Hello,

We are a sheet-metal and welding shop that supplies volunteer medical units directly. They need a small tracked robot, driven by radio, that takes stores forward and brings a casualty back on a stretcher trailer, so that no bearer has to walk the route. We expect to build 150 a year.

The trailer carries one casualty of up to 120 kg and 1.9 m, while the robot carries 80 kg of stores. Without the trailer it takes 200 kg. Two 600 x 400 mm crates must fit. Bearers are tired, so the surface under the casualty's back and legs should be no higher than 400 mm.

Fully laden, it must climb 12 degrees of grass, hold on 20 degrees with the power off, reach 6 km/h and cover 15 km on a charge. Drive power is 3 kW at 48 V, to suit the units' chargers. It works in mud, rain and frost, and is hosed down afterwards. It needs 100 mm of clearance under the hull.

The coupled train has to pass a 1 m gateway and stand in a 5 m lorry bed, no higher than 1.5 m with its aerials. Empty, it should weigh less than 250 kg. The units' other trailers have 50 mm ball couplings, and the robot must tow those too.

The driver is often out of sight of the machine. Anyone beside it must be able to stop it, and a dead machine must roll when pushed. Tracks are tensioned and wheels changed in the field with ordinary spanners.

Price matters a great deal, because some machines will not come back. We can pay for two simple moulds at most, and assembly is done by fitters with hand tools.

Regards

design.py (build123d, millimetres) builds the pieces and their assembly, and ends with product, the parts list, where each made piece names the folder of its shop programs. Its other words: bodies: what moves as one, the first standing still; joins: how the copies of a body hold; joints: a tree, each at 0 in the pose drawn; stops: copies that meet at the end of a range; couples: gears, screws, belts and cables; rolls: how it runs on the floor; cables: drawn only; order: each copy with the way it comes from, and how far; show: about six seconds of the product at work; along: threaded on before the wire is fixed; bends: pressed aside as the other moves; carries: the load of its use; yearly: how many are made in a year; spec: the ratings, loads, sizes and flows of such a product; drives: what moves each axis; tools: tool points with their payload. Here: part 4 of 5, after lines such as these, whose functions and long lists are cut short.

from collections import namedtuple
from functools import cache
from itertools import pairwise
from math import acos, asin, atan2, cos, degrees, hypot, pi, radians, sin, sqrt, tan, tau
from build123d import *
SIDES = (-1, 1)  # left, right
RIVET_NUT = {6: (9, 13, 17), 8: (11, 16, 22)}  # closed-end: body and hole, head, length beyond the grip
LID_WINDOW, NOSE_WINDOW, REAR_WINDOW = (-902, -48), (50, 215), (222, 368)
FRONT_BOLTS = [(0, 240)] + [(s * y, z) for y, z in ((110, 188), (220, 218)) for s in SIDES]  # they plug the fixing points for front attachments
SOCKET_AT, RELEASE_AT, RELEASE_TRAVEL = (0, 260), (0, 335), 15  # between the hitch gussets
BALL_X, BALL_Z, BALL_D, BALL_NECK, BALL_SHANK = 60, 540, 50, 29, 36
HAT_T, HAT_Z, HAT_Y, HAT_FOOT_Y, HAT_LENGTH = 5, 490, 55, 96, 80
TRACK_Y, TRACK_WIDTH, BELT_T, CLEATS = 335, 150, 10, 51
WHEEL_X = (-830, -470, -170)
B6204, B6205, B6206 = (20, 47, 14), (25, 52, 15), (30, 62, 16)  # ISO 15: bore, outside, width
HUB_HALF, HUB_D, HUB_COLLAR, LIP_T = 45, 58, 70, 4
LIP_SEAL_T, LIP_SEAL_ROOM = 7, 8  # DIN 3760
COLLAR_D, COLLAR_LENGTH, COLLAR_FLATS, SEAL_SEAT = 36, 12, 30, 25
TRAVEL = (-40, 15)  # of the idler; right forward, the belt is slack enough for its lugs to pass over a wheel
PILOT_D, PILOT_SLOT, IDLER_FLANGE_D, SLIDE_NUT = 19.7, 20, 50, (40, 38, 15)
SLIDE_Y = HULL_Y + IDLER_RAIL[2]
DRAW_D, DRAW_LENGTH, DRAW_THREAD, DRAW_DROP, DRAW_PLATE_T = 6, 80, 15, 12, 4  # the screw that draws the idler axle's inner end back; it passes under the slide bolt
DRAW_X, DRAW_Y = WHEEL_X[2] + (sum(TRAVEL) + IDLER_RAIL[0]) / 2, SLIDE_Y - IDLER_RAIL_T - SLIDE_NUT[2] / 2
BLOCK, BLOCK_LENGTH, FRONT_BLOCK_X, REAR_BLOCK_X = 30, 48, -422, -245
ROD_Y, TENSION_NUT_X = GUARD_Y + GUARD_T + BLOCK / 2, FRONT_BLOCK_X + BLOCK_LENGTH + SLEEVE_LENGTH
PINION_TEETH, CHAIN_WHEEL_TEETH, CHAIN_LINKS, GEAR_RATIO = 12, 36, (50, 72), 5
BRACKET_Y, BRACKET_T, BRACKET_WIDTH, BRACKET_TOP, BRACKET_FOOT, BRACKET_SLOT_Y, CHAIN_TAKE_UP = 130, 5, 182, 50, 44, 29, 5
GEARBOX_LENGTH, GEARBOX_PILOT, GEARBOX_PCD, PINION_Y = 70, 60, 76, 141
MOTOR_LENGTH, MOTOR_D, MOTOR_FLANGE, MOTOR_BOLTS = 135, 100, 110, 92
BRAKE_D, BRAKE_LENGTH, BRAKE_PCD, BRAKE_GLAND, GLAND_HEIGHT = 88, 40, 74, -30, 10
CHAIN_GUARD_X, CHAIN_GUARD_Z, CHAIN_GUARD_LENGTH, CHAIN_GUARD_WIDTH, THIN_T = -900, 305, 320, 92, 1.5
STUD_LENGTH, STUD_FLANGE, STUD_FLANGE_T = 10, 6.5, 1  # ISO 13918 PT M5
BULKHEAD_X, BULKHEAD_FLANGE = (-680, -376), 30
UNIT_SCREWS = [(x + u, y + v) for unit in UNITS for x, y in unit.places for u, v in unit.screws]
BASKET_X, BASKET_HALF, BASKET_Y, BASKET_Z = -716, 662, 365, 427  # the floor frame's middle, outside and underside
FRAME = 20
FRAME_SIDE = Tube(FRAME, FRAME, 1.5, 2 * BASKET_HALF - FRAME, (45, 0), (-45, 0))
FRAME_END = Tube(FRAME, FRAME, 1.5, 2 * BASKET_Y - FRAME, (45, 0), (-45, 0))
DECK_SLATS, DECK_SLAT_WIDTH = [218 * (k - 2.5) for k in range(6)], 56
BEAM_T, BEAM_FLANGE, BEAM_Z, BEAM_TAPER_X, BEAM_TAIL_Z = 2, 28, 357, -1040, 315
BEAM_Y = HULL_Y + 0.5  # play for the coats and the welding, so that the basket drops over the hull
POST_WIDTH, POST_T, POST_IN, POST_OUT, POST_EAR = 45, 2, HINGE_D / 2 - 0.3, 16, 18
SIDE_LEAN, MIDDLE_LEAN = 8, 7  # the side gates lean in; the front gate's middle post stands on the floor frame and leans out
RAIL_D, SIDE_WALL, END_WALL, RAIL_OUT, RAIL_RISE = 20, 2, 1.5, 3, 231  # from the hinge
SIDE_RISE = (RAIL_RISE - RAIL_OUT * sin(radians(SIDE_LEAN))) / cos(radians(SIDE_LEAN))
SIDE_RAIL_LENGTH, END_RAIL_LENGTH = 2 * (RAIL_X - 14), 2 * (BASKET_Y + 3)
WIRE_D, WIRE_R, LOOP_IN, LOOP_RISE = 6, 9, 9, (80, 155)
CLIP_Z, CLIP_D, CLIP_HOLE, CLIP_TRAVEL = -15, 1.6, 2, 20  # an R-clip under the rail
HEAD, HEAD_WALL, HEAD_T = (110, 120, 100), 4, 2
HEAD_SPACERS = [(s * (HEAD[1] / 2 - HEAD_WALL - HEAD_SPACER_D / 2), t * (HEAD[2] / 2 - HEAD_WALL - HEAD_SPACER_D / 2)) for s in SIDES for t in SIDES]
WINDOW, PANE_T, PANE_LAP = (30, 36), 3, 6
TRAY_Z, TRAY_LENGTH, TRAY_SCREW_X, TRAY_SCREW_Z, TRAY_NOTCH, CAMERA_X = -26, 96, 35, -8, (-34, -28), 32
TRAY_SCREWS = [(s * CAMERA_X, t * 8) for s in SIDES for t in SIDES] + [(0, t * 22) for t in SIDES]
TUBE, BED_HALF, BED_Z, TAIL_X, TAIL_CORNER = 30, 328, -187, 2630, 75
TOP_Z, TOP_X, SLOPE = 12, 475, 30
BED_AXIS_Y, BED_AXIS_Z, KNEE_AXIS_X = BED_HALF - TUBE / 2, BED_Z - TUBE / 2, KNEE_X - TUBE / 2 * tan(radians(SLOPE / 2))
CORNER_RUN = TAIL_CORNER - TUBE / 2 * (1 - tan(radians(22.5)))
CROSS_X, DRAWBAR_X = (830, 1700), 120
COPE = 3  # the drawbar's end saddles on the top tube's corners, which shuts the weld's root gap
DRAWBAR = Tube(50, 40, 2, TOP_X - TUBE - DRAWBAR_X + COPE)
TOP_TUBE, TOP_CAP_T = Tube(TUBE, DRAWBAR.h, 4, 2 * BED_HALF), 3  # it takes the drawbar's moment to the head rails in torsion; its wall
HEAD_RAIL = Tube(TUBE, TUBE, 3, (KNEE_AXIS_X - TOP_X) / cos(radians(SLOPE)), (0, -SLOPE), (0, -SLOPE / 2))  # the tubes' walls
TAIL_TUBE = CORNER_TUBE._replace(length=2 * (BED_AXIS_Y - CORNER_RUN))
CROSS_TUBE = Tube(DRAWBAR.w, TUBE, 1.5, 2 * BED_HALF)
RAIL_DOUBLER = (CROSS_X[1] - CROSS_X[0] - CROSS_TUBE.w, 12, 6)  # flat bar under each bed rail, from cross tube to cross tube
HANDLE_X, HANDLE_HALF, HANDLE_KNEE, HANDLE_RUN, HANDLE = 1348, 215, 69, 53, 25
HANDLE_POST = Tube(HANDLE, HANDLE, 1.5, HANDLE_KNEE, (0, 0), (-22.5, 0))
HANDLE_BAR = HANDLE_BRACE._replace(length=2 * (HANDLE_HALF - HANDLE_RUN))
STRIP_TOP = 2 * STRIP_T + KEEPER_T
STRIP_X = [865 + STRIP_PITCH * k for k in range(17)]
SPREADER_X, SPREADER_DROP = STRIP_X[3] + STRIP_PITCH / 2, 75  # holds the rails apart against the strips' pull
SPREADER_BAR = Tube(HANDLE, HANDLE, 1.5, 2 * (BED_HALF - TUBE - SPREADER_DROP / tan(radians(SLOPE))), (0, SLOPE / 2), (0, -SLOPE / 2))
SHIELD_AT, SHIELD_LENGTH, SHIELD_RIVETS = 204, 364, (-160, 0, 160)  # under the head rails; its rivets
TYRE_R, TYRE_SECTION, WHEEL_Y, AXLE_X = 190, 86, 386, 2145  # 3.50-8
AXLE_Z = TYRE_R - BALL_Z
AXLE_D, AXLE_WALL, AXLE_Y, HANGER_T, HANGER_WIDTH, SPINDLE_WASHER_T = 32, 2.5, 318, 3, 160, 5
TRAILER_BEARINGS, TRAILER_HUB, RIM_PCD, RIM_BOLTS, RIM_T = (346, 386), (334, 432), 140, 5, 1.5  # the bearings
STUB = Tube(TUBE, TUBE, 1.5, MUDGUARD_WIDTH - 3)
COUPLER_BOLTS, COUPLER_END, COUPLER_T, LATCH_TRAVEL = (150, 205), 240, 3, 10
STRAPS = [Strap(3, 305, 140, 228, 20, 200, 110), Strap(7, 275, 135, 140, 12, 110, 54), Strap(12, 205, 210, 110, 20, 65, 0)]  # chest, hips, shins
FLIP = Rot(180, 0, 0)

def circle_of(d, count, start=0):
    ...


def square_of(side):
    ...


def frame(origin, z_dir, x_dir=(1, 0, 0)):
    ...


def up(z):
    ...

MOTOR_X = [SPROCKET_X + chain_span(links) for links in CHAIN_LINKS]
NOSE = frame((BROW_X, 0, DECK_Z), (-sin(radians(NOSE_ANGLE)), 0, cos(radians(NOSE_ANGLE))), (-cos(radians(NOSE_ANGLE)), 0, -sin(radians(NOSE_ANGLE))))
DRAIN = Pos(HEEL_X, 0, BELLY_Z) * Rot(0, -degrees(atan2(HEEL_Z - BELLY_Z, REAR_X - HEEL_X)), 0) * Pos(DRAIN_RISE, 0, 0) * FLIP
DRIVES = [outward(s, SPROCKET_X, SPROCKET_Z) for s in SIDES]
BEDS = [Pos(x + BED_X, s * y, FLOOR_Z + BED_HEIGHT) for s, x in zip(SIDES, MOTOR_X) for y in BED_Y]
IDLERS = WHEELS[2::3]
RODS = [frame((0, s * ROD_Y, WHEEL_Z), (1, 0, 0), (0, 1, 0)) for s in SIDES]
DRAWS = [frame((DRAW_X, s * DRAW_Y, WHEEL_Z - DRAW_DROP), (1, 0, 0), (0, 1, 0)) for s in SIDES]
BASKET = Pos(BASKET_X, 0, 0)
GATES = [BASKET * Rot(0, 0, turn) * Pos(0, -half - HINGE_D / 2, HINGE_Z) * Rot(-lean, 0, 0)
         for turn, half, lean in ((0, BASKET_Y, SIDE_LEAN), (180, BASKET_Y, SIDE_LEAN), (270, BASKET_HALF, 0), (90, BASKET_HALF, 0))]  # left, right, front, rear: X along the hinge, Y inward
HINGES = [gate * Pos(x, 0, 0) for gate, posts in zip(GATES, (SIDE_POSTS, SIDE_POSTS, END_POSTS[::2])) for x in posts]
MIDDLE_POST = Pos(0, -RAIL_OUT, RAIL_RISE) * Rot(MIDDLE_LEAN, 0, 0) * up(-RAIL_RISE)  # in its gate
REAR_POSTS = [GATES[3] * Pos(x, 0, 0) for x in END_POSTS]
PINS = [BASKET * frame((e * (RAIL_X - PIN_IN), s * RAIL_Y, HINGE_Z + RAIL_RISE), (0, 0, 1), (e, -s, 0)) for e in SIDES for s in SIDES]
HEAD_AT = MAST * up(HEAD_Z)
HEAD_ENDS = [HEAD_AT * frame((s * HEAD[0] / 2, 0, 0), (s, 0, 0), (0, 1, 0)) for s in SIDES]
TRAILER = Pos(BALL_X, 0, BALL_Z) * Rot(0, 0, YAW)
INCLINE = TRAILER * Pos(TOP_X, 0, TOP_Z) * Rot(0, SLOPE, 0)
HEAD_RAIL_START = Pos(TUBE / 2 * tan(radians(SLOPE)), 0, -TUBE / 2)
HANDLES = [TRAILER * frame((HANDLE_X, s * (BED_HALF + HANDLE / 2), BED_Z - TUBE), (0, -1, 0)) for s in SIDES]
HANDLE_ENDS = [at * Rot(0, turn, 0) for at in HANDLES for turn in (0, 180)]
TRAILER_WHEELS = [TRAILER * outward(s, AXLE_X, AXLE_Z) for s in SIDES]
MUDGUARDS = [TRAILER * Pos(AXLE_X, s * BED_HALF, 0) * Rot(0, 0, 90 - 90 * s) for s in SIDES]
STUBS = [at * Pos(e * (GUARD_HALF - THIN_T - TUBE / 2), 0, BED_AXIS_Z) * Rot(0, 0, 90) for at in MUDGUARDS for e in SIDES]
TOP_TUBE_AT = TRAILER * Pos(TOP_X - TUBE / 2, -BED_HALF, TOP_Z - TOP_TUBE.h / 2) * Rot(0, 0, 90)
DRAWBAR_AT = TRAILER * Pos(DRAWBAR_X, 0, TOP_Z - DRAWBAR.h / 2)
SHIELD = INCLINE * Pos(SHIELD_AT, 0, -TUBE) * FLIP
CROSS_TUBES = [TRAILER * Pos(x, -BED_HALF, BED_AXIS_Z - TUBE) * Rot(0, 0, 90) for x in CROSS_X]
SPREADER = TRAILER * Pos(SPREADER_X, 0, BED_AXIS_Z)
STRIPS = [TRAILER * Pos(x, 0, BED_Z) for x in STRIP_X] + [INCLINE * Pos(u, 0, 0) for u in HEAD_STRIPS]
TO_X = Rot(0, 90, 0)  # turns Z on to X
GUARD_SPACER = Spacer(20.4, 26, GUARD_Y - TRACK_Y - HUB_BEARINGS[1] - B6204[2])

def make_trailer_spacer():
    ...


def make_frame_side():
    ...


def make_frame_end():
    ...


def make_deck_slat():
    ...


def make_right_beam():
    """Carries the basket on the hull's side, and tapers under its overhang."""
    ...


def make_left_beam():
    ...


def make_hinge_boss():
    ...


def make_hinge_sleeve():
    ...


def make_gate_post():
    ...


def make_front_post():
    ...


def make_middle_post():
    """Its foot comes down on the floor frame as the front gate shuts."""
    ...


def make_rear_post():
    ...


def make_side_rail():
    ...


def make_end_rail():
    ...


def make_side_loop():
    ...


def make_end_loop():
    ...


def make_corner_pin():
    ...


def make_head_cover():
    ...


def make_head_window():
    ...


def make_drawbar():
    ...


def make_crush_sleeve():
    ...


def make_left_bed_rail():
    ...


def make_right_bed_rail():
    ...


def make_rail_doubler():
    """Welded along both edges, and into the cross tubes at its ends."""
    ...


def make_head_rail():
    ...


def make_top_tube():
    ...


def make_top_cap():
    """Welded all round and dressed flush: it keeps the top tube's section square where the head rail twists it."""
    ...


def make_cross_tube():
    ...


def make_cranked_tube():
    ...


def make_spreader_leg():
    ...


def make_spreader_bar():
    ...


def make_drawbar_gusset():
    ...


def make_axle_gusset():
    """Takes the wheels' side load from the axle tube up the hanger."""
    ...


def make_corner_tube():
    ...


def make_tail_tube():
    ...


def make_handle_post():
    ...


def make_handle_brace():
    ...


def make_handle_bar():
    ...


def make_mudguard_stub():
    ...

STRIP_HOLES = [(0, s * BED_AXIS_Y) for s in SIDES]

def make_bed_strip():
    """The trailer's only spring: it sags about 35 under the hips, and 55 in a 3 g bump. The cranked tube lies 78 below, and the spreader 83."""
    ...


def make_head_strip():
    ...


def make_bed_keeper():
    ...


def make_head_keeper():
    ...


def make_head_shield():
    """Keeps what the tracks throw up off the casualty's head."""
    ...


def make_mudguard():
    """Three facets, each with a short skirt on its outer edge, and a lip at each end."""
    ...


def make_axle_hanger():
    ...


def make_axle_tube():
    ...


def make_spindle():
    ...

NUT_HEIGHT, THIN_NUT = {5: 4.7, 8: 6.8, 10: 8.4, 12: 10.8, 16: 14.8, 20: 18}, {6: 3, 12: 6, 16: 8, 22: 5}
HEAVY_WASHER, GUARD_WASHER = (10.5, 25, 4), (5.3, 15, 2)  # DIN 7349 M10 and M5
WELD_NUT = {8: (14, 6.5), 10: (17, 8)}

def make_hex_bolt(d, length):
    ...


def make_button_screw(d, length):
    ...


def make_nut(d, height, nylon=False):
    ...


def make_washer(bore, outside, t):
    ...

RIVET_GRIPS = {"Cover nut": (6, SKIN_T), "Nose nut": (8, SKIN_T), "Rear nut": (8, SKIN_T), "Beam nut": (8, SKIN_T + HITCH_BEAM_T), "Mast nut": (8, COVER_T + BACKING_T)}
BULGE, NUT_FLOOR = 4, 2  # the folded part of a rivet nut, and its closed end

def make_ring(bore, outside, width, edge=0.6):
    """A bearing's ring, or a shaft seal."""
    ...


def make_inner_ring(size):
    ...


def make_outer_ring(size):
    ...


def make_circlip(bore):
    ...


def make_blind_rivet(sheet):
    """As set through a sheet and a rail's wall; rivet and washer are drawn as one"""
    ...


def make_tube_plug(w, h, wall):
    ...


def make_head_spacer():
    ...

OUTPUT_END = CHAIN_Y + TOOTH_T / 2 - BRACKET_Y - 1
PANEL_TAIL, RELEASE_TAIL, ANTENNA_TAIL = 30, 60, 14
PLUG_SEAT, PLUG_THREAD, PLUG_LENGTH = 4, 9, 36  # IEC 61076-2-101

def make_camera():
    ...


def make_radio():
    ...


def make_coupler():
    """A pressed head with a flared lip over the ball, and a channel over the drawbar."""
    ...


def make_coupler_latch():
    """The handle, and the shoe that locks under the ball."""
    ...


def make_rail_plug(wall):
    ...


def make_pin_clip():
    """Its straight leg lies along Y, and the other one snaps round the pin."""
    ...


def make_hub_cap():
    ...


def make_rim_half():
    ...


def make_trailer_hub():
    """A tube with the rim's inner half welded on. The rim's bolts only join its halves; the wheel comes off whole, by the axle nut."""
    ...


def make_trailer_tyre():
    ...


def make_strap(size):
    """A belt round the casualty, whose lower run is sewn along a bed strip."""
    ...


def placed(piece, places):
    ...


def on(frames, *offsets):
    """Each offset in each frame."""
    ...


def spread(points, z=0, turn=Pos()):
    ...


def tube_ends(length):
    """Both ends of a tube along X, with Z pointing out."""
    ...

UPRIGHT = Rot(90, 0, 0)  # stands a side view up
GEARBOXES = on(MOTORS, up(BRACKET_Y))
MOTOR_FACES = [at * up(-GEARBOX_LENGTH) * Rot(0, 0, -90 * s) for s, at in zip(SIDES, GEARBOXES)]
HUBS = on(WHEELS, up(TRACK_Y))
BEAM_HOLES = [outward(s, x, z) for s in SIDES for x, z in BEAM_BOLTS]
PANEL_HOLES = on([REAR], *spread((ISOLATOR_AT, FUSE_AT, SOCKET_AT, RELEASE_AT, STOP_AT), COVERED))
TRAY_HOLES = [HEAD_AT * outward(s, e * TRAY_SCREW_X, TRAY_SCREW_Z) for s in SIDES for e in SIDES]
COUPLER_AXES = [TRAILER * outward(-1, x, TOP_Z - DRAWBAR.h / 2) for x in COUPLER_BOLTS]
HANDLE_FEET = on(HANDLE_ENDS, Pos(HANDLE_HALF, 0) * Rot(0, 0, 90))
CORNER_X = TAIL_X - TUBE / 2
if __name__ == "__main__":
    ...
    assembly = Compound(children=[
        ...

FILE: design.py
        *placed(make_camera(), [HEAD_AT * Rot(0, 0, turn) * Pos(CAMERA_X, 0, TRAY_Z + HEAD_T) for turn in (180, 0)]),  # Camera
        HEAD_AT * up(TRAY_Z + HEAD_T) * make_radio(),  # Radio-1
        *placed(make_head_cover(), HEAD_ENDS),  # Head cover
        *placed(make_head_window(), on(HEAD_ENDS, up(-PANE_T))),  # Head window
        *placed(make_head_spacer(), on(HEAD_ENDS[:1], *spread(HEAD_SPACERS))),  # Head spacer
        *placed(make_button_screw(4, 10), on(HEAD_ENDS, *spread(HEAD_SPACERS, HEAD_T)) + on(TRAY_HOLES, up(HEAD[1] / 2))),  # Head screw

        Pos(0, -BEAM_Y, 0) * make_left_beam(),  # Left beam-1
        Pos(0, BEAM_Y, 0) * make_right_beam(),  # Right beam-1
        *placed(make_washer(*HEAVY_WASHER), on(BEAM_HOLES, up(BEAM_Y + BEAM_T))),  # Heavy washer
        *placed(make_hex_bolt(10, 20), on(BEAM_HOLES, up(BEAM_Y + BEAM_T + HEAVY_WASHER[2]))),  # Beam bolt
        *placed(make_frame_side(), [BASKET * Rot(0, 0, turn) * Pos(-FRAME_SIDE.length / 2, -FRAME_END.length / 2, BASKET_Z + FRAME / 2) for turn in (0, 180)]),  # Frame side
        *placed(make_frame_end(), [BASKET * Rot(0, 0, turn) * Pos(-FRAME_END.length / 2, -FRAME_SIDE.length / 2, BASKET_Z + FRAME / 2) for turn in (270, 90)]),  # Frame end
        *placed(make_deck_slat(), [BASKET * Pos(x, 0, BASKET_Z + FRAME) for x in DECK_SLATS]),  # Deck slat
        *placed(make_hinge_boss(), on(HINGES, TO_X)),  # Hinge boss
        *placed(make_hinge_sleeve(), on(HINGES, TO_X)),  # Hinge sleeve
        *placed(make_gate_post(), HINGES[:-2]),  # Gate post
        *placed(make_front_post(), HINGES[-2:]),  # Front post
        GATES[2] * MIDDLE_POST * make_middle_post(),  # Middle post-1
        *placed(make_hex_bolt(8, 55), on(HINGES, TO_X * up(POST_WIDTH / 2))),  # Hinge bolt
        *placed(make_nut(8, NUT_HEIGHT[8], True), on(HINGES, TO_X * up(-POST_WIDTH / 2) * FLIP)),  # Hinge nut
        *placed(make_rear_post(), REAR_POSTS),  # Rear post
        *placed(make_side_rail(), on(GATES[:2], Pos(0, -RAIL_OUT, SIDE_RISE) * Rot(SIDE_LEAN, 0, 0))),  # Side rail
        *placed(make_end_rail(), on(GATES[2:], Pos(0, -RAIL_OUT, RAIL_RISE))),  # End rail
        *placed(make_rail_plug(SIDE_WALL), on(on(GATES[:2], Pos(-SIDE_RAIL_LENGTH / 2, -RAIL_OUT, SIDE_RISE)), *tube_ends(SIDE_RAIL_LENGTH))),  # Side plug
        *placed(make_rail_plug(END_WALL), on(on(GATES[2:], Pos(-END_RAIL_LENGTH / 2, -RAIL_OUT, RAIL_RISE)), *tube_ends(END_RAIL_LENGTH))),  # End plug
        *placed(make_side_loop(), on(GATES[:2], Pos(0, LOOP_IN, 0))),  # Side loop
        *placed(make_end_loop(), on(GATES[2:], Pos(0, LOOP_IN, 0))),  # End loop
        *placed(make_corner_pin(), PINS),  # Corner pin
        *placed(make_pin_clip(), on(PINS, up(CLIP_Z))),  # Pin clip

        TRAILER * make_coupler(),  # Coupler-1
        TRAILER * make_coupler_latch(),  # Coupler latch-1
        *placed(make_hex_bolt(12, 75), on(COUPLER_AXES, up(DRAWBAR.w / 2 + COUPLER_T))),  # Coupler bolt
        *placed(make_nut(12, NUT_HEIGHT[12], True), on(COUPLER_AXES, up(-DRAWBAR.w / 2 - COUPLER_T) * FLIP)),  # Coupler nut
        DRAWBAR_AT * make_drawbar(),  # Drawbar-1
        *placed(make_crush_sleeve(), COUPLER_AXES),  # Crush sleeve
        TOP_TUBE_AT * make_top_tube(),  # Top tube-1
        *placed(make_top_cap(), on([TOP_TUBE_AT], *tube_ends(TOP_TUBE.length))),  # Top cap
        *placed(make_drawbar_gusset(), [DRAWBAR_AT * Pos(DRAWBAR.length - COPE, s * DRAWBAR.w / 2, 0) * Rot(0, 0, 135 - 45 * s) for s in SIDES]),  # Drawbar gusset
        *placed(make_head_rail(), [INCLINE * HEAD_RAIL_START * Pos(0, s * BED_AXIS_Y, 0) for s in SIDES]),  # Head rail
        TRAILER * Pos(KNEE_AXIS_X, -BED_AXIS_Y, BED_AXIS_Z) * make_left_bed_rail(),  # Left bed rail-1
        TRAILER * Pos(KNEE_AXIS_X, BED_AXIS_Y, BED_AXIS_Z) * make_right_bed_rail(),  # Right bed rail-1
        *placed(make_rail_doubler(), [TRAILER * Pos(sum(CROSS_X) / 2, s * BED_AXIS_Y, BED_Z - TUBE - RAIL_DOUBLER[2] / 2) for s in SIDES]),  # Rail doubler
        CROSS_TUBES[0] * make_cross_tube(),  # Cross tube-1
        CROSS_TUBES[1] * make_cranked_tube(),  # Cranked tube-1
        *placed(make_spreader_leg(), [SPREADER * Rot(0, 0, -90 * s) * Pos(TUBE - BED_HALF, 0, 0) * Rot(0, SLOPE, 0) for s in SIDES]),  # Spreader leg
        SPREADER * Rot(0, 0, 90) * Pos(-SPREADER_BAR.length / 2, 0, -SPREADER_DROP) * make_spreader_bar(),  # Spreader bar-1
        TRAILER * Pos(CORNER_X - CORNER_RUN, -BED_AXIS_Y, BED_AXIS_Z) * Rot(0, 0, 45) * make_corner_tube(),  # Corner tube-1
        TRAILER * Pos(CORNER_X, TAIL_TUBE.length / 2, BED_AXIS_Z) * Rot(0, 0, 135) * make_corner_tube(),  # Corner tube-2
        TRAILER * Pos(CORNER_X, -TAIL_TUBE.length / 2, BED_AXIS_Z) * Rot(0, 0, 90) * make_tail_tube(),  # Tail tube-1
        *placed(make_handle_post(), HANDLE_FEET),  # Handle post
        *placed(make_handle_brace(), on(HANDLE_ENDS, Pos(HANDLE_HALF, HANDLE_KNEE) * Rot(0, 0, 135))),  # Handle brace
        *placed(make_handle_bar(), on(HANDLES, Pos(HANDLE_BAR.length / 2, HANDLE_KNEE + HANDLE_RUN) * Rot(0, 0, 180))),  # Handle bar
        *placed(make_mudguard_stub(), STUBS),  # Mudguard stub
        *placed(make_mudguard(), MUDGUARDS),  # Mudguard
        *placed(make_axle_hanger(), [TRAILER * Pos(AXLE_X, s * (BED_HALF - TUBE - HANGER_T / 2), AXLE_Z) * UPRIGHT for s in SIDES]),  # Axle hanger
        *placed(make_axle_gusset(), [TRAILER * frame((AXLE_X, s * (BED_HALF - TUBE - HANGER_T), AXLE_Z + AXLE_D / 2), (-s, 0, 0), (0, -s, 0)) for s in SIDES]),  # Axle gusset
        TRAILER_WHEELS[1] * make_axle_tube(),  # Axle tube-1
        *placed(make_spindle(), TRAILER_WHEELS),  # Spindle
        DRAWBAR_AT * tube_ends(DRAWBAR.length)[0] * make_tube_plug(*DRAWBAR[:3]),  # Drawbar plug-1
        *placed(make_tube_plug(*STUB[:3]), on(STUBS, tube_ends(STUB.length)[1])),  # Stub plug
        *placed(make_tube_plug(*CROSS_TUBE[:3]), on(CROSS_TUBES, *tube_ends(CROSS_TUBE.length))),  # Cross plug
        *placed(make_tube_plug(*HANDLE_POST[:3]), on(HANDLE_FEET, tube_ends(HANDLE_KNEE)[0])),  # Handle plug
        *placed(make_bed_strip(), STRIPS[:len(STRIP_X)]),  # Bed strip
        *placed(make_head_strip(), STRIPS[len(STRIP_X):]),  # Head strip
        *placed(make_bed_keeper(), on(STRIPS[:len(STRIP_X)], *spread(STRIP_HOLES, STRIP_TOP / 2))),  # Bed keeper
        *placed(make_head_keeper(), on(STRIPS[len(STRIP_X):], *spread(STRIP_HOLES, STRIP_TOP / 2))),  # Head keeper
        SHIELD * make_head_shield(),  # Head shield-1
        *placed(make_blind_rivet(STRIP_TOP), on(STRIPS, *spread(STRIP_HOLES, STRIP_TOP))),  # Strip rivet
        *placed(make_blind_rivet(THIN_T), on(on([SHIELD], *[Pos(u, 0, 0) for u in SHIELD_RIVETS]), *spread(STRIP_HOLES, THIN_T))),  # Shield rivet
        *placed(make_trailer_hub(), TRAILER_WHEELS),  # Trailer hub
        *placed(make_outer_ring(B6205), on(TRAILER_WHEELS, *map(up, TRAILER_BEARINGS))),  # Trailer bearing outer
        *placed(make_inner_ring(B6205), on(TRAILER_WHEELS, *map(up, TRAILER_BEARINGS))),  # Trailer bearing inner
        *placed(make_trailer_spacer(), on(TRAILER_WHEELS, up(TRAILER_BEARINGS[0] + B6205[2]))),  # Trailer spacer
        *placed(make_circlip(B6205[1]), on(TRAILER_WHEELS, up(TRAILER_BEARINGS[1] + B6205[2]))),  # Trailer circlip
        *placed(make_ring(AXLE_D, B6205[1], LIP_SEAL_T), on(TRAILER_WHEELS, up(TRAILER_HUB[0] + LIP_SEAL_ROOM) * FLIP)),  # Trailer seal
        *placed(make_hub_cap(), on(TRAILER_WHEELS, up(TRAILER_HUB[1]))),  # Hub cap
        *placed(make_rim_half(), on(TRAILER_WHEELS, up(WHEEL_Y))),  # Rim half
        *placed(make_hex_bolt(8, 16), on(TRAILER_WHEELS, *spread(circle_of(RIM_PCD, RIM_BOLTS), WHEEL_Y + RIM_T))),  # Rim bolt
        *placed(make_nut(8, NUT_HEIGHT[8], True), on(TRAILER_WHEELS, *spread(circle_of(RIM_PCD, RIM_BOLTS), WHEEL_Y - RIM_T, FLIP))),  # Rim nut
        *placed(make_trailer_tyre(), on(TRAILER_WHEELS, up(WHEEL_Y))),  # Trailer tyre
        STRIPS[STRAPS[0].strip] * up(STRIP_TOP) * Rot(0, 0, 180) * make_strap(STRAPS[0]),  # Chest strap-1
        STRIPS[STRAPS[1].strip] * up(STRIP_TOP) * make_strap(STRAPS[1]),  # Hip strap-1
        STRIPS[STRAPS[2].strip] * up(STRIP_TOP) * make_strap(STRAPS[2]),  # Shin strap-1
    ])


def one(name, k=0):
    return f"{name}-{k + 1}"


def some(name, count, group=0, after=0):
    """The copies of one side, wheel or gate."""
    return [one(name, after + group * count + k) for k in range(count)]


def each(k, *names):
    return [one(name, k) for name in names]


def spot(at, *point):
    return [round(v, 3) for v in (at * Pos(*point)).position]


def way(at, *direction):
    return [round(v, 5) for v in (at * Pos(*direction)).position - at.position]


def joined(how, copies, *others):
    return [[copy, other, how] for copy in copies for other in others]


def locked(screws, *nuts):
    """Medium-strength anaerobic compound, which locks and seals a thread and lets go with a spanner."""
    return [[screw, nuts[k % len(nuts)], "glue"] for k, screw in enumerate(screws)]


def put(copies, direction=None, travel=0, **words):
    return {"put": [copies] if isinstance(copies, str) else copies, **({"from": direction, "travel": travel} if direction else {}), **words}


def group(name, *steps):
    return {"group": name, "steps": list(steps)}


def thread(male, d, pitch, start, end):
    return {"male": male, "d": d, "pitch": pitch, "from": list(start), "to": list(end)}


def tapped(d, pitch, points, z0, z1):
    return [thread(False, d, pitch, (x, y, z0), (x, y, z1)) for x, y in points]


def made(material, finish, *names):
    return {name: {"folder": name.lower().replace(" ", "_"), "material": material, "finish": finish} for name in names}


def bought(name, finish=None, material=None, grams=None, **words):
    return {key: value for key, value in {"bought": name, "finish": finish, "material": material, "grams": grams, **words}.items() if value is not None}


OLIVE, GREEN, BLACK, ZINC, RUBBER, PLASTIC = "#2f3529 paint", "#2a352e paint", "#202120 paint", "zinc steel", "black rubber", "black plastic"
S235, S355, SHEET_AL, BAR_AL = "mild steel S235", "structural steel S355", "aluminium 5052-H32", "aluminium 6061-T6"
MOTOR = "finned interior-magnet brushless motor 48 V 1.5 kW, 4.8 Nm up to 3000 rpm, 4500 rpm at most, with Hall sensors and winding thermistor"
GEARBOX, BRAKE = f"planetary gearbox {GEAR_RATIO}:1, size 90, 20 mm keyed shaft", "spring-applied brake 6 Nm, coil 12 V 20 W, with hand release"
RELEASE, LEAD_SOCKET = "sealed twist-lock pull handle with two Bowden cables", "bulkhead connector M12 5 pole 4 A IP67, keyed"
COUPLER, WEBBING = "pressed ball coupler 50 mm, 750 kg, for 50 mm tube", "cam-buckle webbing strap 50 mm"
COARSE = {6: 1, 8: 1.25}
PANEL_THREAD, RELEASE_THREAD = [[thread(True, 22, 1.5, (0, 0, 0), (0, 0, -tail))] for tail in (PANEL_TAIL, RELEASE_TAIL)]
ANTENNA_THREAD = [thread(True, 12, 1.75, (0, 0, 0), (0, 0, -ANTENNA_TAIL))]

PIECES = {
    **made(S355, OLIVE, "Hull side", "Belly", "Deck frame", "Wall rib", "Nose rib", "Hitch beam", "Axle doubler", "Idler rail", "Draw plate", "Rear plate", "Hitch shelf", "Hitch gusset"),
    **made(S235, OLIVE, "Bulkhead", "Drive ring", "Motor bed", "Plate rail", "Belly rib", "Battery stop", "Fan bracket", "Mast foot", "Mast tube", "Mast cap", "Mast rib"),
    **made(S235, OLIVE, "Left beam", "Right beam", "Frame side", "Frame end", "Deck slat", "Hinge boss", "Rear post", "Middle post", "End rail", "Side loop", "End loop", "Corner pin"),
    **made(S355, OLIVE, "Gate post", "Front post", "Side rail"),
    **made(S355, BLACK, "Hitch hat", "Outer link", "Idler guard"),
    **made(S235, BLACK, "Sleeve block", "Tension sleeve", "Rod block"),
    **made(S235, ZINC, "End washer", "Pinion washer", "Spindle washer", "Wheel spacer", "Guard spacer", "Drive spacer", "Chain spacer", "Trailer spacer"),
    **made(S355, ZINC, "Slide nut", "Hinge sleeve", "Sprocket sleeve"),
    **made("steel C45", ZINC, "Wheel axle", "Idler axle", "Sprocket hub"),
    **made("alloy steel 42CrMo4", "blackened steel", "Drive shaft"),
    **made(BAR_AL, "black anodised aluminium", "Drive housing", "Wheel hub"),
    **made(BAR_AL, "aluminium", "Mast backing"),
    **made(SHEET_AL, OLIVE, "Lid", "Nose plate", "Head cover", "Cross plate"),
    **made(SHEET_AL, "aluminium", "Motor bracket", "Tail bracket", "Chain guard", "Battery strap", "Electronics plate", "Camera tray"),
    **made(SHEET_AL, GREEN, "Head shield"),
    **made("fabric", "#66655f fabric", "Bed strip", "Head strip"),  # polyester webbing, 500 N a mm of width
    **made(BAR_AL, "black anodised aluminium", "Bed keeper", "Head keeper"),
    **made("aluminium 6063-T6", OLIVE, "Head box"),
    **made("foam", RUBBER, "Lid gasket", "Nose gasket", "Rear gasket", "Battery pad"),
    **made("rubber NR", RUBBER, "Road tyre"),
    **made("PA6-GF30", PLASTIC, "Wheel disc"),
    **made("HDPE", PLASTIC, "Sprocket disc", "Sprocket star"),
    **made("acrylic", "clear", "Head window"),
    **made("FR4", "green", "Control board"),
    **made(S355, GREEN, "Drawbar", "Top tube", "Head rail", "Left bed rail", "Right bed rail", "Cross tube", "Handle post", "Handle brace", "Handle bar", "Axle tube", "Spindle", "Axle hanger"),
    **made(S355, GREEN, "Cranked tube", "Spreader leg", "Spreader bar", "Axle gusset", "Drawbar gusset", "Top cap", "Rail doubler"),
    **made(S235, GREEN, "Crush sleeve", "Corner tube", "Tail tube", "Mudguard stub", "Mudguard"),
    **{name: bought(size) for name, size in {
        "Clinch nut M6": "CLINCH M6", "Clinch nut M4": "CLINCH M4", "Clinch nut M5": "CLINCH M5", "Board standoff": "STANDOFF M3x10", "Pinion screw": "ISO7380 M8x20", "Cross screw": "ISO7380 M5x10", "Head screw": "ISO7380 M4x10",
        "Screw M3": "ISO7380 M3x6", "Hat bolt": "ISO4017 M10x25", "End bolt": "ISO4017 M10x25", "Fan screw": "ISO4762 M4x30", "Sprocket bolt": "ISO4017 M8x80", "Rim bolt": "ISO4017 M8x16", "Mast bolt": "ISO4017 M8x30", "Head bolt": "ISO4017 M5x12",
        "Coupler bolt": "ISO4017 M12x75", "Housing screw": "ISO4762 M8x25", "Bracket screw": "ISO4762 M8x16", "Motor screw": "ISO4762 M6x20", "Brake screw": "ISO4762 M5x55", "Screw M6": "ISO4762 M6x10", "Unit screw": "ISO4762 M4x10",
        "Ball nut": "ISO7040 M20", "Hat nut": "ISO7040 M10", "Guard nut": "ISO7040 M5", "Axle nut": "ISO7040 M16", "Coupler nut": "ISO7040 M12", "Antenna nut": "ISO4035 M12", "Ball washer": "ISO7089 M20", "Washer M8": "ISO7089 M8", "Axle washer": "ISO7089 M16",
        "Rim nut": "ISO7040 M8", "Draw screw": f"ISO4017 M{DRAW_D}x{DRAW_LENGTH}", "Housing O-ring": "ORING 76x2.5"}.items()},
    **{name: bought(size, "blackened steel") for name, size in {
        "Cover screw": "ISO7380 M6x20", "Rear screw": "ISO4017 M8x25", "Link bolt": "ISO4017 M12x25", "Link washer": "ISO7089 M12", "Beam bolt": "ISO4017 M10x20", "Hinge bolt": "ISO4017 M8x55", "Hinge nut": "ISO7040 M8",
        "Nose screw": "ISO4017 M8x25", "Front bolt": "ISO4017 M8x12", "Slide bolt": "ISO4017 M12x160", "Tension rod": "ROD M16x150", "Tension nut": "ISO4032 M16", "Tension lock nut": "ISO4035 M16", "Sheath nut": "ISO4035 M6"}.items()},
    "Weld nut M8": bought("weld nut DIN 929 M8", "steel", S235, threads=tapped(8, 1.25, [(0, 0)], WELD_NUT[8][1], -1)),
    "Weld nut M10": bought("weld nut DIN 929 M10", "steel", S235, threads=tapped(10, 1.5, [(0, 0)], WELD_NUT[10][1], -1)),
    **{name: bought(f"closed-end rivet nut M{d} with sealed flat head, grip {grip:g}", ZINC, S235, set=True, threads=tapped(d, COARSE[d], [(0, 0)], -grip - BULGE, NUT_FLOOR - grip - RIVET_NUT[d][2])) for name, (d, grip) in RIVET_GRIPS.items()},
    "Guard stud": bought("weld stud ISO 13918 M5 x 10", "steel", S235, threads=[thread(True, 5, 0.8, (0, 0, STUD_FLANGE_T), (0, 0, STUD_LENGTH))]),
    "Drain plug": bought("set screw ISO 4026 M10 x 10", ZINC, S235, threads=[thread(True, 10, 1.5, (0, 0, 0), (0, 0, -10))]),
    "Panel nut": bought("panel nut M22 x 1.5", ZINC, S235, threads=tapped(22, 1.5, [(0, 0)], 0, THIN_NUT[22])),
    "Heavy washer": bought("washer DIN 7349 M10", "blackened steel", S235),
    "Guard washer": bought("washer DIN 7349 M5", ZINC, S235),
    "Shaft key": bought("parallel key DIN 6885 A 8 x 7 x 28", "steel", "steel C45"),
    **{name: bought(f"steel blind rivet 6.4 with 24 mm washer, grip {t + HEAD_RAIL.wall:g}", ZINC, S235, set=True) for name, t in (("Strip rivet", STRIP_TOP), ("Shield rivet", THIN_T))},
    "Head spacer": bought("round spacer M4 x 110, tapped at both ends", "aluminium", BAR_AL, threads=tapped(4, 0.7, [(0, 0)], 0, -12) + tapped(4, 0.7, [(0, 0)], -HEAD[0], 12 - HEAD[0])),
    **{f"{kind} bearing {ring}": bought(f"ball bearing {number}-2RS {size[0]} x {size[1]} x {size[2]}", "steel", "bearing steel 100Cr6", grams)
       for kind, number, size, rings in (("Wheel", 6204, B6204, (72, 34)), ("Trailer", 6205, B6205, (86, 42)), ("Drive", 6206, B6206, (130, 70))) for ring, grams in zip(("outer", "inner"), rings)},
    **{name: bought(f"circlip DIN 472 {size[1]}", "blackened steel", "spring steel", flexible=True) for name, size in (("Wheel circlip", B6204), ("Trailer circlip", B6205), ("Drive circlip", B6206))},
    "Disc circlip": bought(f"circlip DIN 471 {HUB_D}", "blackened steel", "spring steel", flexible=True),
    "Drive seal": bought("double-lip shaft seal 36 x 62 x 7 NBR", RUBBER, "rubber NBR"),
    **{name: bought(f"lip shaft seal {d} x {size[1]} x {LIP_SEAL_T} NBR", RUBBER, "rubber NBR") for name, d, size in (("Wheel seal", SEAL_SEAT, B6204), ("Outer seal", GUARD_SPACER.outside, B6204), ("Trailer seal", AXLE_D, B6205))},
    "Panel seal": bought("flat sealing washer 22 x 27 x 2", RUBBER, "rubber EPDM"),
    "Antenna seal": bought("flat sealing washer 12 x 17 x 2", RUBBER, "rubber EPDM"),
    "Grommet": bought("cable grommet 25 mm for 2 mm sheet", RUBBER, "rubber EPDM"),
    "Lead grommet": bought("cable grommet 8 mm for 4 mm sheet", RUBBER, "rubber EPDM"),
    **{name: bought(f"tube end plug {size.w} x {size.h} x {size.wall}", PLASTIC, "LDPE") for name, size in (("Stub plug", STUB), ("Cross plug", CROSS_TUBE), ("Drawbar plug", DRAWBAR), ("Handle plug", HANDLE_POST))},
    **{name: bought(f"round tube end plug {RAIL_D} x {wall}", PLASTIC, "LDPE") for name, wall in (("Side plug", SIDE_WALL), ("End plug", END_WALL))},
    "Pin clip": bought(f"R-clip {CLIP_D} mm for a {WIRE_D} mm pin", ZINC, "spring steel", flexible=True),
    "Track": bought("rubber track belt 150 x 50 x 51, corded, with steel cleats and drive lugs", RUBBER, "rubber NR", 8000),
    "Left chain": bought("roller chain 08B-1, 50 links", "blackened steel", "steel C45", 440),
    "Right chain": bought("roller chain 08B-1, 72 links", "blackened steel", "steel C45", 630),
    "Chain wheel": bought("chain sprocket 08B, 36 teeth, bore 30 with keyway", "steel", "steel C45"),
    "Pinion": bought("chain sprocket 08B, 12 teeth, bore 20 with keyway", "steel", "steel C45"),
    "Gearbox case": bought(GEARBOX, "aluminium", BAR_AL, 1500, threads=tapped(8, 1.25, circle_of(GEARBOX_PCD, 4, 45), 0, -13) + tapped(6, 1, square_of(MOTOR_BOLTS), -GEARBOX_LENGTH, 12 - GEARBOX_LENGTH)),
    "Gearbox output": bought(GEARBOX, "steel", "alloy steel 42CrMo4", 650, threads=tapped(8, 1.25, [(0, 0)], OUTPUT_END, OUTPUT_END - 19)),
    "Gearbox input": bought(GEARBOX, "steel", "alloy steel 42CrMo4", 170),
    "Motor stator": bought(MOTOR, BLACK, BAR_AL, 3000, threads=tapped(5, 0.8, circle_of(BRAKE_PCD, 3, 60), -MOTOR_LENGTH, 13 - MOTOR_LENGTH)),
    "Motor rotor": bought(MOTOR, "steel", "steel C45", 1300),
    "Brake body": bought(BRAKE, ZINC, S235, 800),
    "Brake disc": bought(BRAKE, "steel", S235, 100),
    "Sheath stop": bought("Bowden cable adjuster M6 for 5 mm sheath", ZINC, S235, 8, threads=[thread(True, 6, 1, (0, 0, 0), (0, 0, -10))]),
    "Release body": bought(RELEASE, "blackened steel", S235, 260, threads=RELEASE_THREAD),
    "Release handle": bought(RELEASE, PLASTIC, S235, 50),
    "Fan": bought("fan 120 x 120 x 25, 12 V 5 W", PLASTIC, "PBT-GF30 V0", 160),
    "Battery": bought("LiFePO4 battery 48 V 60 Ah with protection board, thermistors and RS-485 charge gauge", "#27406b plastic", "ABS V0", 25000),
    "Motor controller": bought("brushless motor controller 48 V, 60 A peak, with field weakening, thermistor input, 12 V logic supply and RS-485", "aluminium", BAR_AL, 650),
    "Contactor": bought("contactor 48 V 200 A, coil 12 V", PLASTIC, "PBT-GF30 V0", 400),
    "Fuse": bought("fuse 150 A 58 V in its holder", PLASTIC, "PBT-GF30 V0", 110),
    "Small fuse": bought("fuse 5 A 58 V in a panel holder IP67", PLASTIC, "PBT-GF30 V0", 25, threads=PANEL_THREAD),
    "Busbar": bought("insulated busbar 150 A, four studs", "#b02a20 plastic", "PBT-GF30 V0", 120),
    "Precharge resistor": bought("aluminium-clad resistor 470 ohm 25 W", "#c9a23a paint", BAR_AL, 25),
    "Receiver": bought("radio control receiver 2.4 GHz 5 V", PLASTIC, "ABS", 40),
    "Converter": bought("DC converter 48 V to 12 V 10 A, current-limited", "aluminium", BAR_AL, 320),
    "Stop button": bought("latching mushroom stop button 22 mm IP67, 12 V 6 A", "#c0281e plastic", "PA6", 60, threads=PANEL_THREAD),

    "Isolator": bought("battery isolator switch 48 V 200 A IP67", PLASTIC, "PA6-GF30 V0", 160, threads=PANEL_THREAD),
    "Charge socket": bought("charge socket 58 V 20 A IP67 with cap, keyed", PLASTIC, "PA6", 50, threads=PANEL_THREAD),
    **{name: bought(LEAD_SOCKET, PLASTIC, "PA6", 15, threads=[*ANTENNA_THREAD, thread(True, 12, 1, (0, 0, PLUG_SEAT), (0, 0, PLUG_SEAT + PLUG_THREAD))]) for name in ("Mast socket", "Head socket")},
    "Lead plug": bought("moulded cable plug M12 5 pole 4 A IP67, keyed", PLASTIC, "PA6", 15, threads=tapped(12, 1, [(0, 0)], 0, PLUG_THREAD + 1)),
    "Vent": bought("membrane breather vent M12", PLASTIC, "PA6", 10, threads=ANTENNA_THREAD),
    "Whip antenna": bought("whip antenna 2.4 GHz 50 ohm", PLASTIC, "ABS", 30, threads=ANTENNA_THREAD),
    "Cloverleaf antenna": bought("cloverleaf video antenna 50 ohm with ground disc", PLASTIC, "ABS", 140, threads=ANTENNA_THREAD),
    "Puck antenna": bought("satellite positioning antenna 50 ohm", PLASTIC, "ABS", 50, threads=ANTENNA_THREAD),
    "Rod antenna": bought("rod antenna 868 MHz 50 ohm", OLIVE, "ABS", 130, threads=ANTENNA_THREAD),
    "Camera": bought("day and night camera 1080p 12 V 2 W IP67", PLASTIC, "ABS", 35, threads=tapped(3, 0.5, [(0, -8), (0, 8)], 0, 6)),
    "Radio": bought("video and control radio with satellite receiver 12 V 8 W IP67", "aluminium", BAR_AL, 90, threads=tapped(3, 0.5, TRAY_SCREWS[-2:], 0, 6)),
    "Tow ball": bought("tow ball 50 mm ISO 1103, M20 shank", ZINC, "steel C45", threads=[thread(True, 20, 2.5, (0, 0, HAT_Z - BALL_Z), (0, 0, HAT_Z - BALL_Z - BALL_SHANK))]),
    "Coupler": bought(COUPLER, ZINC, S235, 850),
    "Coupler latch": bought(COUPLER, ZINC, S235, 300),
    "Trailer hub": bought("inner half of a split rim 2.50-8, welded to a hub tube for two 6205 bearings", ZINC, S235),
    "Hub cap": bought("dust cap 52 mm", PLASTIC, "LDPE"),
    "Rim half": bought("outer half of a split rim 2.50-8", ZINC, "steel DC01"),
    "Trailer tyre": bought("pneumatic tyre 3.50-8 with tube", RUBBER, "rubber NR", 1500),  # its tube and valve are not drawn
    **{name: bought(f"{WEBBING} x {length} m", "#454b38 fabric", "fabric", 60 * length + 60) for name, length in (("Chest strap", 2), ("Hip strap", 1.8), ("Shin strap", 1.5))},
}

ABOVE, BELOW, BEHIND, AHEAD = [0, 0, 1], [0, 0, -1], [1, 0, 0], [-1, 0, 0]
NAMES = ("left", "right")
RATIO = GEAR_RATIO * CHAIN_WHEEL_TEETH / PINION_TEETH
BACKED_OFF = (TENSION_NUT_X + NUT_HEIGHT[16] + THIN_NUT[16] - REAR_BLOCK_X) * 360 / 2  # degrees of the M16 nuts
DRAW_REACH = DRAW_LENGTH - (DRAW_X + DRAW_PLATE_T - WHEEL_X[2] - SLIDE_NUT[0] / 2)  # into the slide nut
DRAW_SLACK, DRAW_OUT = [travel * 360 / COARSE[DRAW_D] for travel in (-TRAVEL[0], DRAW_REACH)]  # degrees of the draw screw
bodies, joins, joints, stops, couples = {"hull": []}, [], [], [], []


def hinge(name, parent, at, axis, **words):
    joints.append({"name": name, "type": "hinge", "on": parent, "moves": name, "at": spot(at, 0, 0, 0), "axis": axis, **words})


def bearing(kind, k):
    return each(k, f"{kind} bearing outer", f"{kind} bearing inner")


# ---- the hull's weldment (MIG)
front_nuts, fan_nuts = some("Weld nut M8", len(FRONT_BOLTS), after=8), some("Clinch nut M4", 4, after=4 + len(UNIT_SCREWS))
order = [put("Belly-1"), put("Weld nut M10-11", way(DRAIN, 0, 0, 1), 20), put(front_nuts, BEHIND, 20), group("fan bracket", put("Fan bracket-1"), put(fan_nuts, AHEAD, 20)), put("@fan bracket", ABOVE, 200), put(some("Belly rib", 2), ABOVE, 200)]
joins += joined("weld", front_nuts + some("Belly rib", 2) + ["Fan bracket-1"], "Belly-1") + joined("weld", some("Belly rib", 2), *some("Bulkhead", 2)) + joined("press", fan_nuts, "Fan bracket-1")
joins += joined("weld", some("Hull side", 2) + some("Motor bed", 4) + some("Plate rail", 2) + some("Battery stop", 2) + some("Bulkhead", 2) + ["Deck frame-1", "Weld nut M10-11"], "Belly-1")
joins += joined("stake", some("Cover nut", 16) + some("Nose nut", 8) + some("Rear nut", 6), "Deck frame-1") + joined("stake", some("Beam nut", 4), "Hitch beam-1") + joined("weld", some("Hull side", 2) + ["Deck frame-1"], "Hitch beam-1")
joins += locked(["Drain plug-1"], "Weld nut M10-11") + locked(some("Front bolt", len(FRONT_BOLTS)), *front_nuts) + locked(some("Fan screw", 4), *fan_nuts)
for k in range(len(BEDS)):
    joins += joined("weld", some("Weld nut M8", 2, k), one("Motor bed", k))
    order += [group(f"bed {k + 1}", put(one("Motor bed", k)), put(some("Weld nut M8", 2, k), BELOW, 30)), put(f"@bed {k + 1}", ABOVE, 200)]
for i, s in enumerate(SIDES):
    out, inboard, side = [0, s, 0], [0, -s, 0], one("Hull side", i)
    joins += joined("press", some("Clinch nut M6", 2, i), one("Bulkhead", i)) + joined("press", some("Clinch nut M6", 2, i, 4), one("Plate rail", i))
    joins += joined("weld", some("Weld nut M10", 5, i) + some("Axle doubler", 2, i) + some("Bulkhead", 2) + each(i, "Idler rail", "Draw plate", "Drive ring") + some("Guard stud", 2, i) + ["Deck frame-1"], side)
    joins += [[*each(i, "Draw plate", "Idler rail"), "weld"]]
    joins += joined("weld", some("Wall rib", 6, i) + [one("Nose rib", i)], side)  # their ends are welded to belly and deck too
    joins += joined("snap", some("Grommet", 4, i), one("Bulkhead", i))
    order += [group(f"{NAMES[i]} plate rail", put(one("Plate rail", i)), put(some("Clinch nut M6", 2, i, 4), BELOW, 30)), put(f"@{NAMES[i]} plate rail", ABOVE, 200), put(one("Battery stop", i), ABOVE, 200),
              group(f"bulkhead {i + 1}", put(one("Bulkhead", i)), put(some("Clinch nut M6", 2, i), BELOW, 30)), put(f"@bulkhead {i + 1}", ABOVE, 200),
              group(f"{NAMES[i]} side", put(side), put(some("Weld nut M10", 5, i) + [one("Drive ring", i)], inboard, 30), put(some("Axle doubler", 2, i) + [one("Idler rail", i)], out, 30), put(one("Draw plate", i), out, 30),
                    put(some("Guard stud", 2, i) + some("Wall rib", 6, i) + [one("Nose rib", i)], inboard, 30))]
order += [put("@left side", [0, -1, 0], 60), put("@right side", [0, 1, 0], 60),
          group("deck", put("Deck frame-1"), put("Hitch beam-1", AHEAD, 30)), put("@deck", ABOVE, 320),
          put(some("Cover nut", 16), ABOVE, 30), put(some("Nose nut", 8), way(NOSE, 0, 0, 1), 30), put(some("Rear nut", 6) + some("Beam nut", 4), BEHIND, 40),
          put(some("Grommet", 4), AHEAD, 20), put(some("Grommet", 4, 1), BEHIND, 20), put("Drain plug-1", way(DRAIN, 0, 0, 1), 20),
          put(some("Washer M8", len(FRONT_BOLTS), after=20), AHEAD, 20), put(some("Front bolt", len(FRONT_BOLTS)), AHEAD, 20),
          put("Fan-1", ABOVE, 300), put(some("Fan screw", 4), path=[[35, 0, 0], [0, 0, 125], [-40, 0, 0], [0, 0, 175]])]

# ---- drives
MOTOR_WAY = (LID_WINDOW[0] + BULKHEAD_X[0] - BULKHEAD_FLANGE) / 2  # where the motors are lowered in
for i, s in enumerate(SIDES):
    n, out, inboard = NAMES[i], [0, s, 0], [0, -s, 0]
    housing, shaft, chain = one("Drive housing", i), one("Drive shaft", i), f"{n.title()} chain-1"
    bodies[f"{n} sprocket"] = (each(i, "Drive shaft", "Drive spacer", "Chain spacer", "Chain wheel", "Sprocket hub", "Sprocket star") + some("Sprocket sleeve", 6, i) + some("Washer M8", 6, i) + some("Sprocket bolt", 6, i)
                               + [copy for name in ("Drive bearing inner", "Shaft key", "End washer", "End bolt", "Sprocket disc") for copy in some(name, 2, i)])
    bodies[f"{n} pinion"] = each(i, "Gearbox output", "Pinion", "Pinion washer", "Pinion screw")
    bodies[f"{n} rotor"] = each(i, "Motor rotor", "Gearbox input", "Brake disc")
    hinge(f"{n} sprocket", "hull", DRIVES[i] * up(TRACK_Y), [0, -1, 0])
    hinge(f"{n} pinion", "hull", GEARBOXES[i], [0, -1, 0])
    hinge(f"{n} rotor", "hull", MOTOR_FACES[i], [0, -1, 0])
    couples += [{"follows": f"{n} pinion", "drive": f"{n} sprocket", "between": each(i, "Pinion", "Chain wheel"), "belt": chain},
                {"follows": f"{n} rotor", "drive": f"{n} pinion", "ratio": GEAR_RATIO, "between": each(i, "Gearbox input", "Gearbox output"), "unit": True}]
    joins += joined("press", some("Drive bearing outer", 2, i) + [one("Drive seal", i)], housing) + joined("snap", [one("Drive circlip", i)], housing)
    joins += joined("press", some("Drive bearing inner", 2, i) + some("Shaft key", 2, i), shaft) + locked(some("End bolt", 2, i), shaft)
    joins += locked(some("Housing screw", 6, i), one("Drive ring", i)) + locked([one("Pinion screw", i)], one("Gearbox output", i)) + locked(some("Wheel axle", 2, i), *some("Axle doubler", 2, i))
    joins += locked(some("Bracket screw", 4, i, 8) + some("Motor screw", 4, i), one("Gearbox case", i)) + locked(some("Bracket screw", 4, i), *some("Weld nut M8", 4, i)) + locked(some("Brake screw", 3, i), one("Motor stator", i))
    order += [group(f"{n} cartridge", put(housing), put(bearing("Drive", 2 * i), out, 120), put(one("Drive spacer", i), out, 110), put(bearing("Drive", 2 * i + 1), out, 40), put(one("Drive circlip", i), out, 20),
                    put(one("Drive seal", i), out, 20), put(shaft, out, 170), put(one("Housing O-ring", i), inboard, 120), put(one("Chain spacer", i), inboard, 60), put(some("Shaft key", 2, i), BEHIND, 30)),
              put(f"@{n} cartridge", out, 130), put(some("Housing screw", 6, i), out, 120),
              put(one("Chain wheel", i), path=[[0, -50 * s, 0], [275, 0, 0], [0, 0, 300]]), put(one("End washer", 2 * i), inboard, 30), put(one("End bolt", 2 * i), inboard, 40),
              put(some("Wheel axle", 2, i), out, 60), put(some("Axle washer", 2, i), inboard, 40), put(some("Axle nut", 2, i), inboard, 40)]
for i, s in enumerate(SIDES):
    n, out, inboard = NAMES[i], [0, s, 0], [0, -s, 0]
    order += [group(f"{n} motor", put(each(i, "Gearbox case", "Gearbox output", "Gearbox input")), put(each(i, "Motor stator", "Motor rotor"), inboard, 50), put(some("Motor screw", 4, i), inboard, 160),
                    put(one("Tail bracket", i), inboard, 80), put(one("Sheath stop", i), out, 15), put(one("Sheath nut", i), inboard, 15),
                    put(each(i, "Brake body", "Brake disc"), inboard, 40), put(some("Brake screw", 3, i), inboard, 70), put(one("Motor bracket", i), out, 60), put(some("Bracket screw", 4, i, 8), out, 100),
                    put(one("Pinion", i), out, 90), put(one("Pinion washer", i), out, 60), put(one("Pinion screw", i), out, 70)),
              put(f"@{n} motor", path=[[CHAIN_TAKE_UP, 0, 0], [0, 0, (40, 175)[i]], [MOTOR_WAY - MOTOR_X[i] - CHAIN_TAKE_UP, 0, 0], [0, 0, 280]]), put(some("Washer M8", 4, i, 12), ABOVE, 300), put(some("Bracket screw", 4, i), ABOVE, 310)]
for i, s in enumerate(SIDES):
    order += [put(f"{NAMES[i].title()} chain-1", in_place="threaded"), put(one("Chain guard", i), path=[[0, -40 * s, 0], [0, 0, 8], [-450, 0, 0]]),
              *[put(copy, path=[[0, -60 * s, 0], [0, 0, 150]]) for copy in some("Guard washer", 2, i) + some("Guard nut", 2, i)]]

# ---- running gear
for i, s in enumerate(SIDES):
    n, out, inboard, idler = NAMES[i], [0, s, 0], [0, -s, 0], 3 * i + 2
    bodies[f"{n} tensioner"] = each(i, "Slide nut", "Slide bolt", "Idler axle", "Idler guard", "Rod block", "Tension rod") + each(idler, "Wheel spacer", "Guard spacer", "Link washer") + some("Wheel bearing inner", 2, idler)
    bodies[f"{n} tension nut"] = each(i, "Tension nut", "Tension lock nut")
    bodies[f"{n} draw screw"] = each(i, "Draw screw")
    joints.append({"name": f"{n} tensioner", "type": "slide", "on": "hull", "moves": f"{n} tensioner", "at": spot(IDLERS[i], 0, 0, SLIDE_Y), "axis": BEHIND, "range": list(TRAVEL), "holds_by": each(i, "Slide nut", "Idler rail"),
                   "after": {f"{n} tension nut": BACKED_OFF, f"{n} draw screw": DRAW_SLACK}})
    joints.append({"name": f"{n} tension nut", "type": "screw", "on": f"{n} tensioner", "moves": f"{n} tension nut", "at": spot(RODS[i], 0, 0, TENSION_NUT_X), "axis": AHEAD, "pitch": 2, "range": [BACKED_OFF, 0]})
    joints.append({"name": f"{n} draw screw", "type": "screw", "on": f"{n} tensioner", "moves": f"{n} draw screw", "at": spot(DRAWS[i], 0, 0, 0), "axis": BEHIND, "pitch": COARSE[DRAW_D], "range": [0, DRAW_OUT], "comes_out": True})
    stops.append({"joint": f"{n} draw screw", "at": 0, "between": each(i, "Draw screw", "Draw plate")})
    stops += [{"joint": f"{n} tension nut", "at": end, "between": each(i, *pair)} for end, pair in ((BACKED_OFF, ("Tension lock nut", "Rod block")), (0, ("Tension nut", "Tension sleeve")))]
    stops += [{"joint": f"{n} tensioner", "at": end, "between": each(i, "Idler axle", "Idler rail")} for end in TRAVEL]
    joins += [[*each(i, *pair), "weld"] for pair in (("Sleeve block", "Outer link"), ("Tension sleeve", "Sleeve block"), ("Rod block", "Idler guard"), ("Tension rod", "Rod block"))]
    order += [put(one("Slide nut", i), AHEAD, 100), put(one("Draw screw", i), BEHIND, 90), put(one("Idler axle", i), out, 20)]
    for w in range(3 * i, 3 * i + 3):
        name, hub = f"{n} wheel {w % 3 + 1}", one("Wheel hub", w)
        bodies[name] = each(w, "Wheel hub", "Wheel circlip", "Wheel seal", "Outer seal") + some("Wheel disc", 2, w) + some("Disc circlip", 2, w) + some("Road tyre", 2, w) + some("Wheel bearing outer", 2, w)
        hinge(name, f"{n} tensioner" if w == idler else "hull", HUBS[w], [0, -1, 0])
        couples.append({"follows": name, "drive": f"{n} sprocket", "between": [one("Road tyre", 2 * w), one("Sprocket star", i)], "belt": one("Track", i)})
        joins += joined("press", some("Wheel disc", 2, w) + some("Wheel bearing outer", 2, w) + each(w, "Wheel seal", "Outer seal"), hub) + joined("snap", [one("Wheel circlip", w)] + some("Disc circlip", 2, w), hub)
        joins += [[*each(k, "Road tyre", "Wheel disc"), "overmould"] for k in (2 * w, 2 * w + 1)] + joined("press", some("Wheel bearing inner", 2, w), one("Idler axle", i) if w == idler else one("Wheel axle", w - i))  # the inner rings are a push fit that the guard's bolt clamps
        order += [group(f"half wheel {k + 1}", put(one("Wheel disc", k)), put(one("Road tyre", k), in_place="poured")) for k in (2 * w, 2 * w + 1)]  # the tyre is moulded on its disc
        order += [group(name, put(hub), put(f"@half wheel {2 * w + 1}", out, 40), put(f"@half wheel {2 * w + 2}", inboard, 40),
                        put(one("Disc circlip", 2 * w), out, 20), put(one("Disc circlip", 2 * w + 1), inboard, 20),
                        put(bearing("Wheel", 2 * w + 1), inboard, 100), put(one("Wheel spacer", w), inboard, 90), put(bearing("Wheel", 2 * w), inboard, 40), put(one("Wheel circlip", w), inboard, 20), put(one("Wheel seal", w), inboard, 20), put(one("Outer seal", w), out, 20)),
                  put(f"@{name}", out, 130)]
    order += [group(f"{n} sprocket", put(one("Sprocket hub", i)), put(one("Sprocket disc", 2 * i), out, 70), put(one("Sprocket star", i), out, 50), put(one("Sprocket disc", 2 * i + 1), out, 30),
                    put(some("Sprocket sleeve", 6, i), out, 80), put(some("Washer M8", 6, i), out, 10), put(some("Sprocket bolt", 6, i), out, 90)),
              put(f"@{n} sprocket", out, 130), put(one("End washer", 2 * i + 1), out, 60), put(one("End bolt", 2 * i + 1), out, 80),
              put(one("Track", i), in_place="wound"),
              put(some("Guard spacer", 3, i), out, 50),
              group(f"{n} link", put(one("Outer link", i)), put(one("Sleeve block", i), out, 20), put(one("Tension sleeve", i), out, 40)),
              group(f"{n} idler guard", put(one("Idler guard", i)), put(one("Rod block", i), out, 20), put(one("Tension rod", i), AHEAD, 100), put(one("Tension lock nut", i), AHEAD, 80), put(one("Tension nut", i), AHEAD, 70)),
              put(f"@{n} link", out, 30), put(f"@{n} idler guard", path=[[45, 0, 0], [0, 60 * s, 0]]), put(some("Link washer", 3, i), out, 70), put(some("Link bolt", 2, i), out, 70), put(one("Slide bolt", i), out, 200)]
    joins += locked(some("Link bolt", 2, i), *some("Wheel axle", 2, i)) + locked(some("Sprocket bolt", 6, i), one("Sprocket hub", i))

# ---- electrics, hitch and covers
bodies["brake release"] = ["Release handle-1"]
joints.append({"name": "brake release", "type": "slide", "on": "hull", "moves": "brake release", "at": spot(PANEL_HOLES[3], 0, 0, 0), "axis": BEHIND, "range": [0, RELEASE_TRAVEL], "holds_by": each(0, "Release body", "Release handle")})
stops += [{"joint": "brake release", "at": end, "between": each(0, "Release handle", "Release body")} for end in (0, RELEASE_TRAVEL)]
plate_nuts = some("Board standoff", 4) + some("Clinch nut M4", len(UNIT_SCREWS), after=4)
joins += joined("stake", some("Mast nut", 4), "Mast backing-1") + locked(some("Mast bolt", 4), *some("Mast nut", 4)) + locked(some("Rear screw", 10), *some("Rear nut", 6), *some("Beam nut", 4))
joins += [[*each(k, "Battery pad", "Belly rib"), "glue"] for k in (0, 1)] + joined("press", plate_nuts, "Electronics plate-1") + joined("weld", ["Hitch shelf-1"] + some("Hitch gusset", 2), "Rear plate-1") + joined("weld", some("Hitch gusset", 2), "Hitch shelf-1")
joins += joined("weld", ["Mast foot-1", "Mast cap-1"] + some("Mast rib", 8), "Mast tube-1") + joined("weld", some("Mast rib", 4), "Mast foot-1") + joined("weld", some("Mast rib", 4, 1), "Mast cap-1")
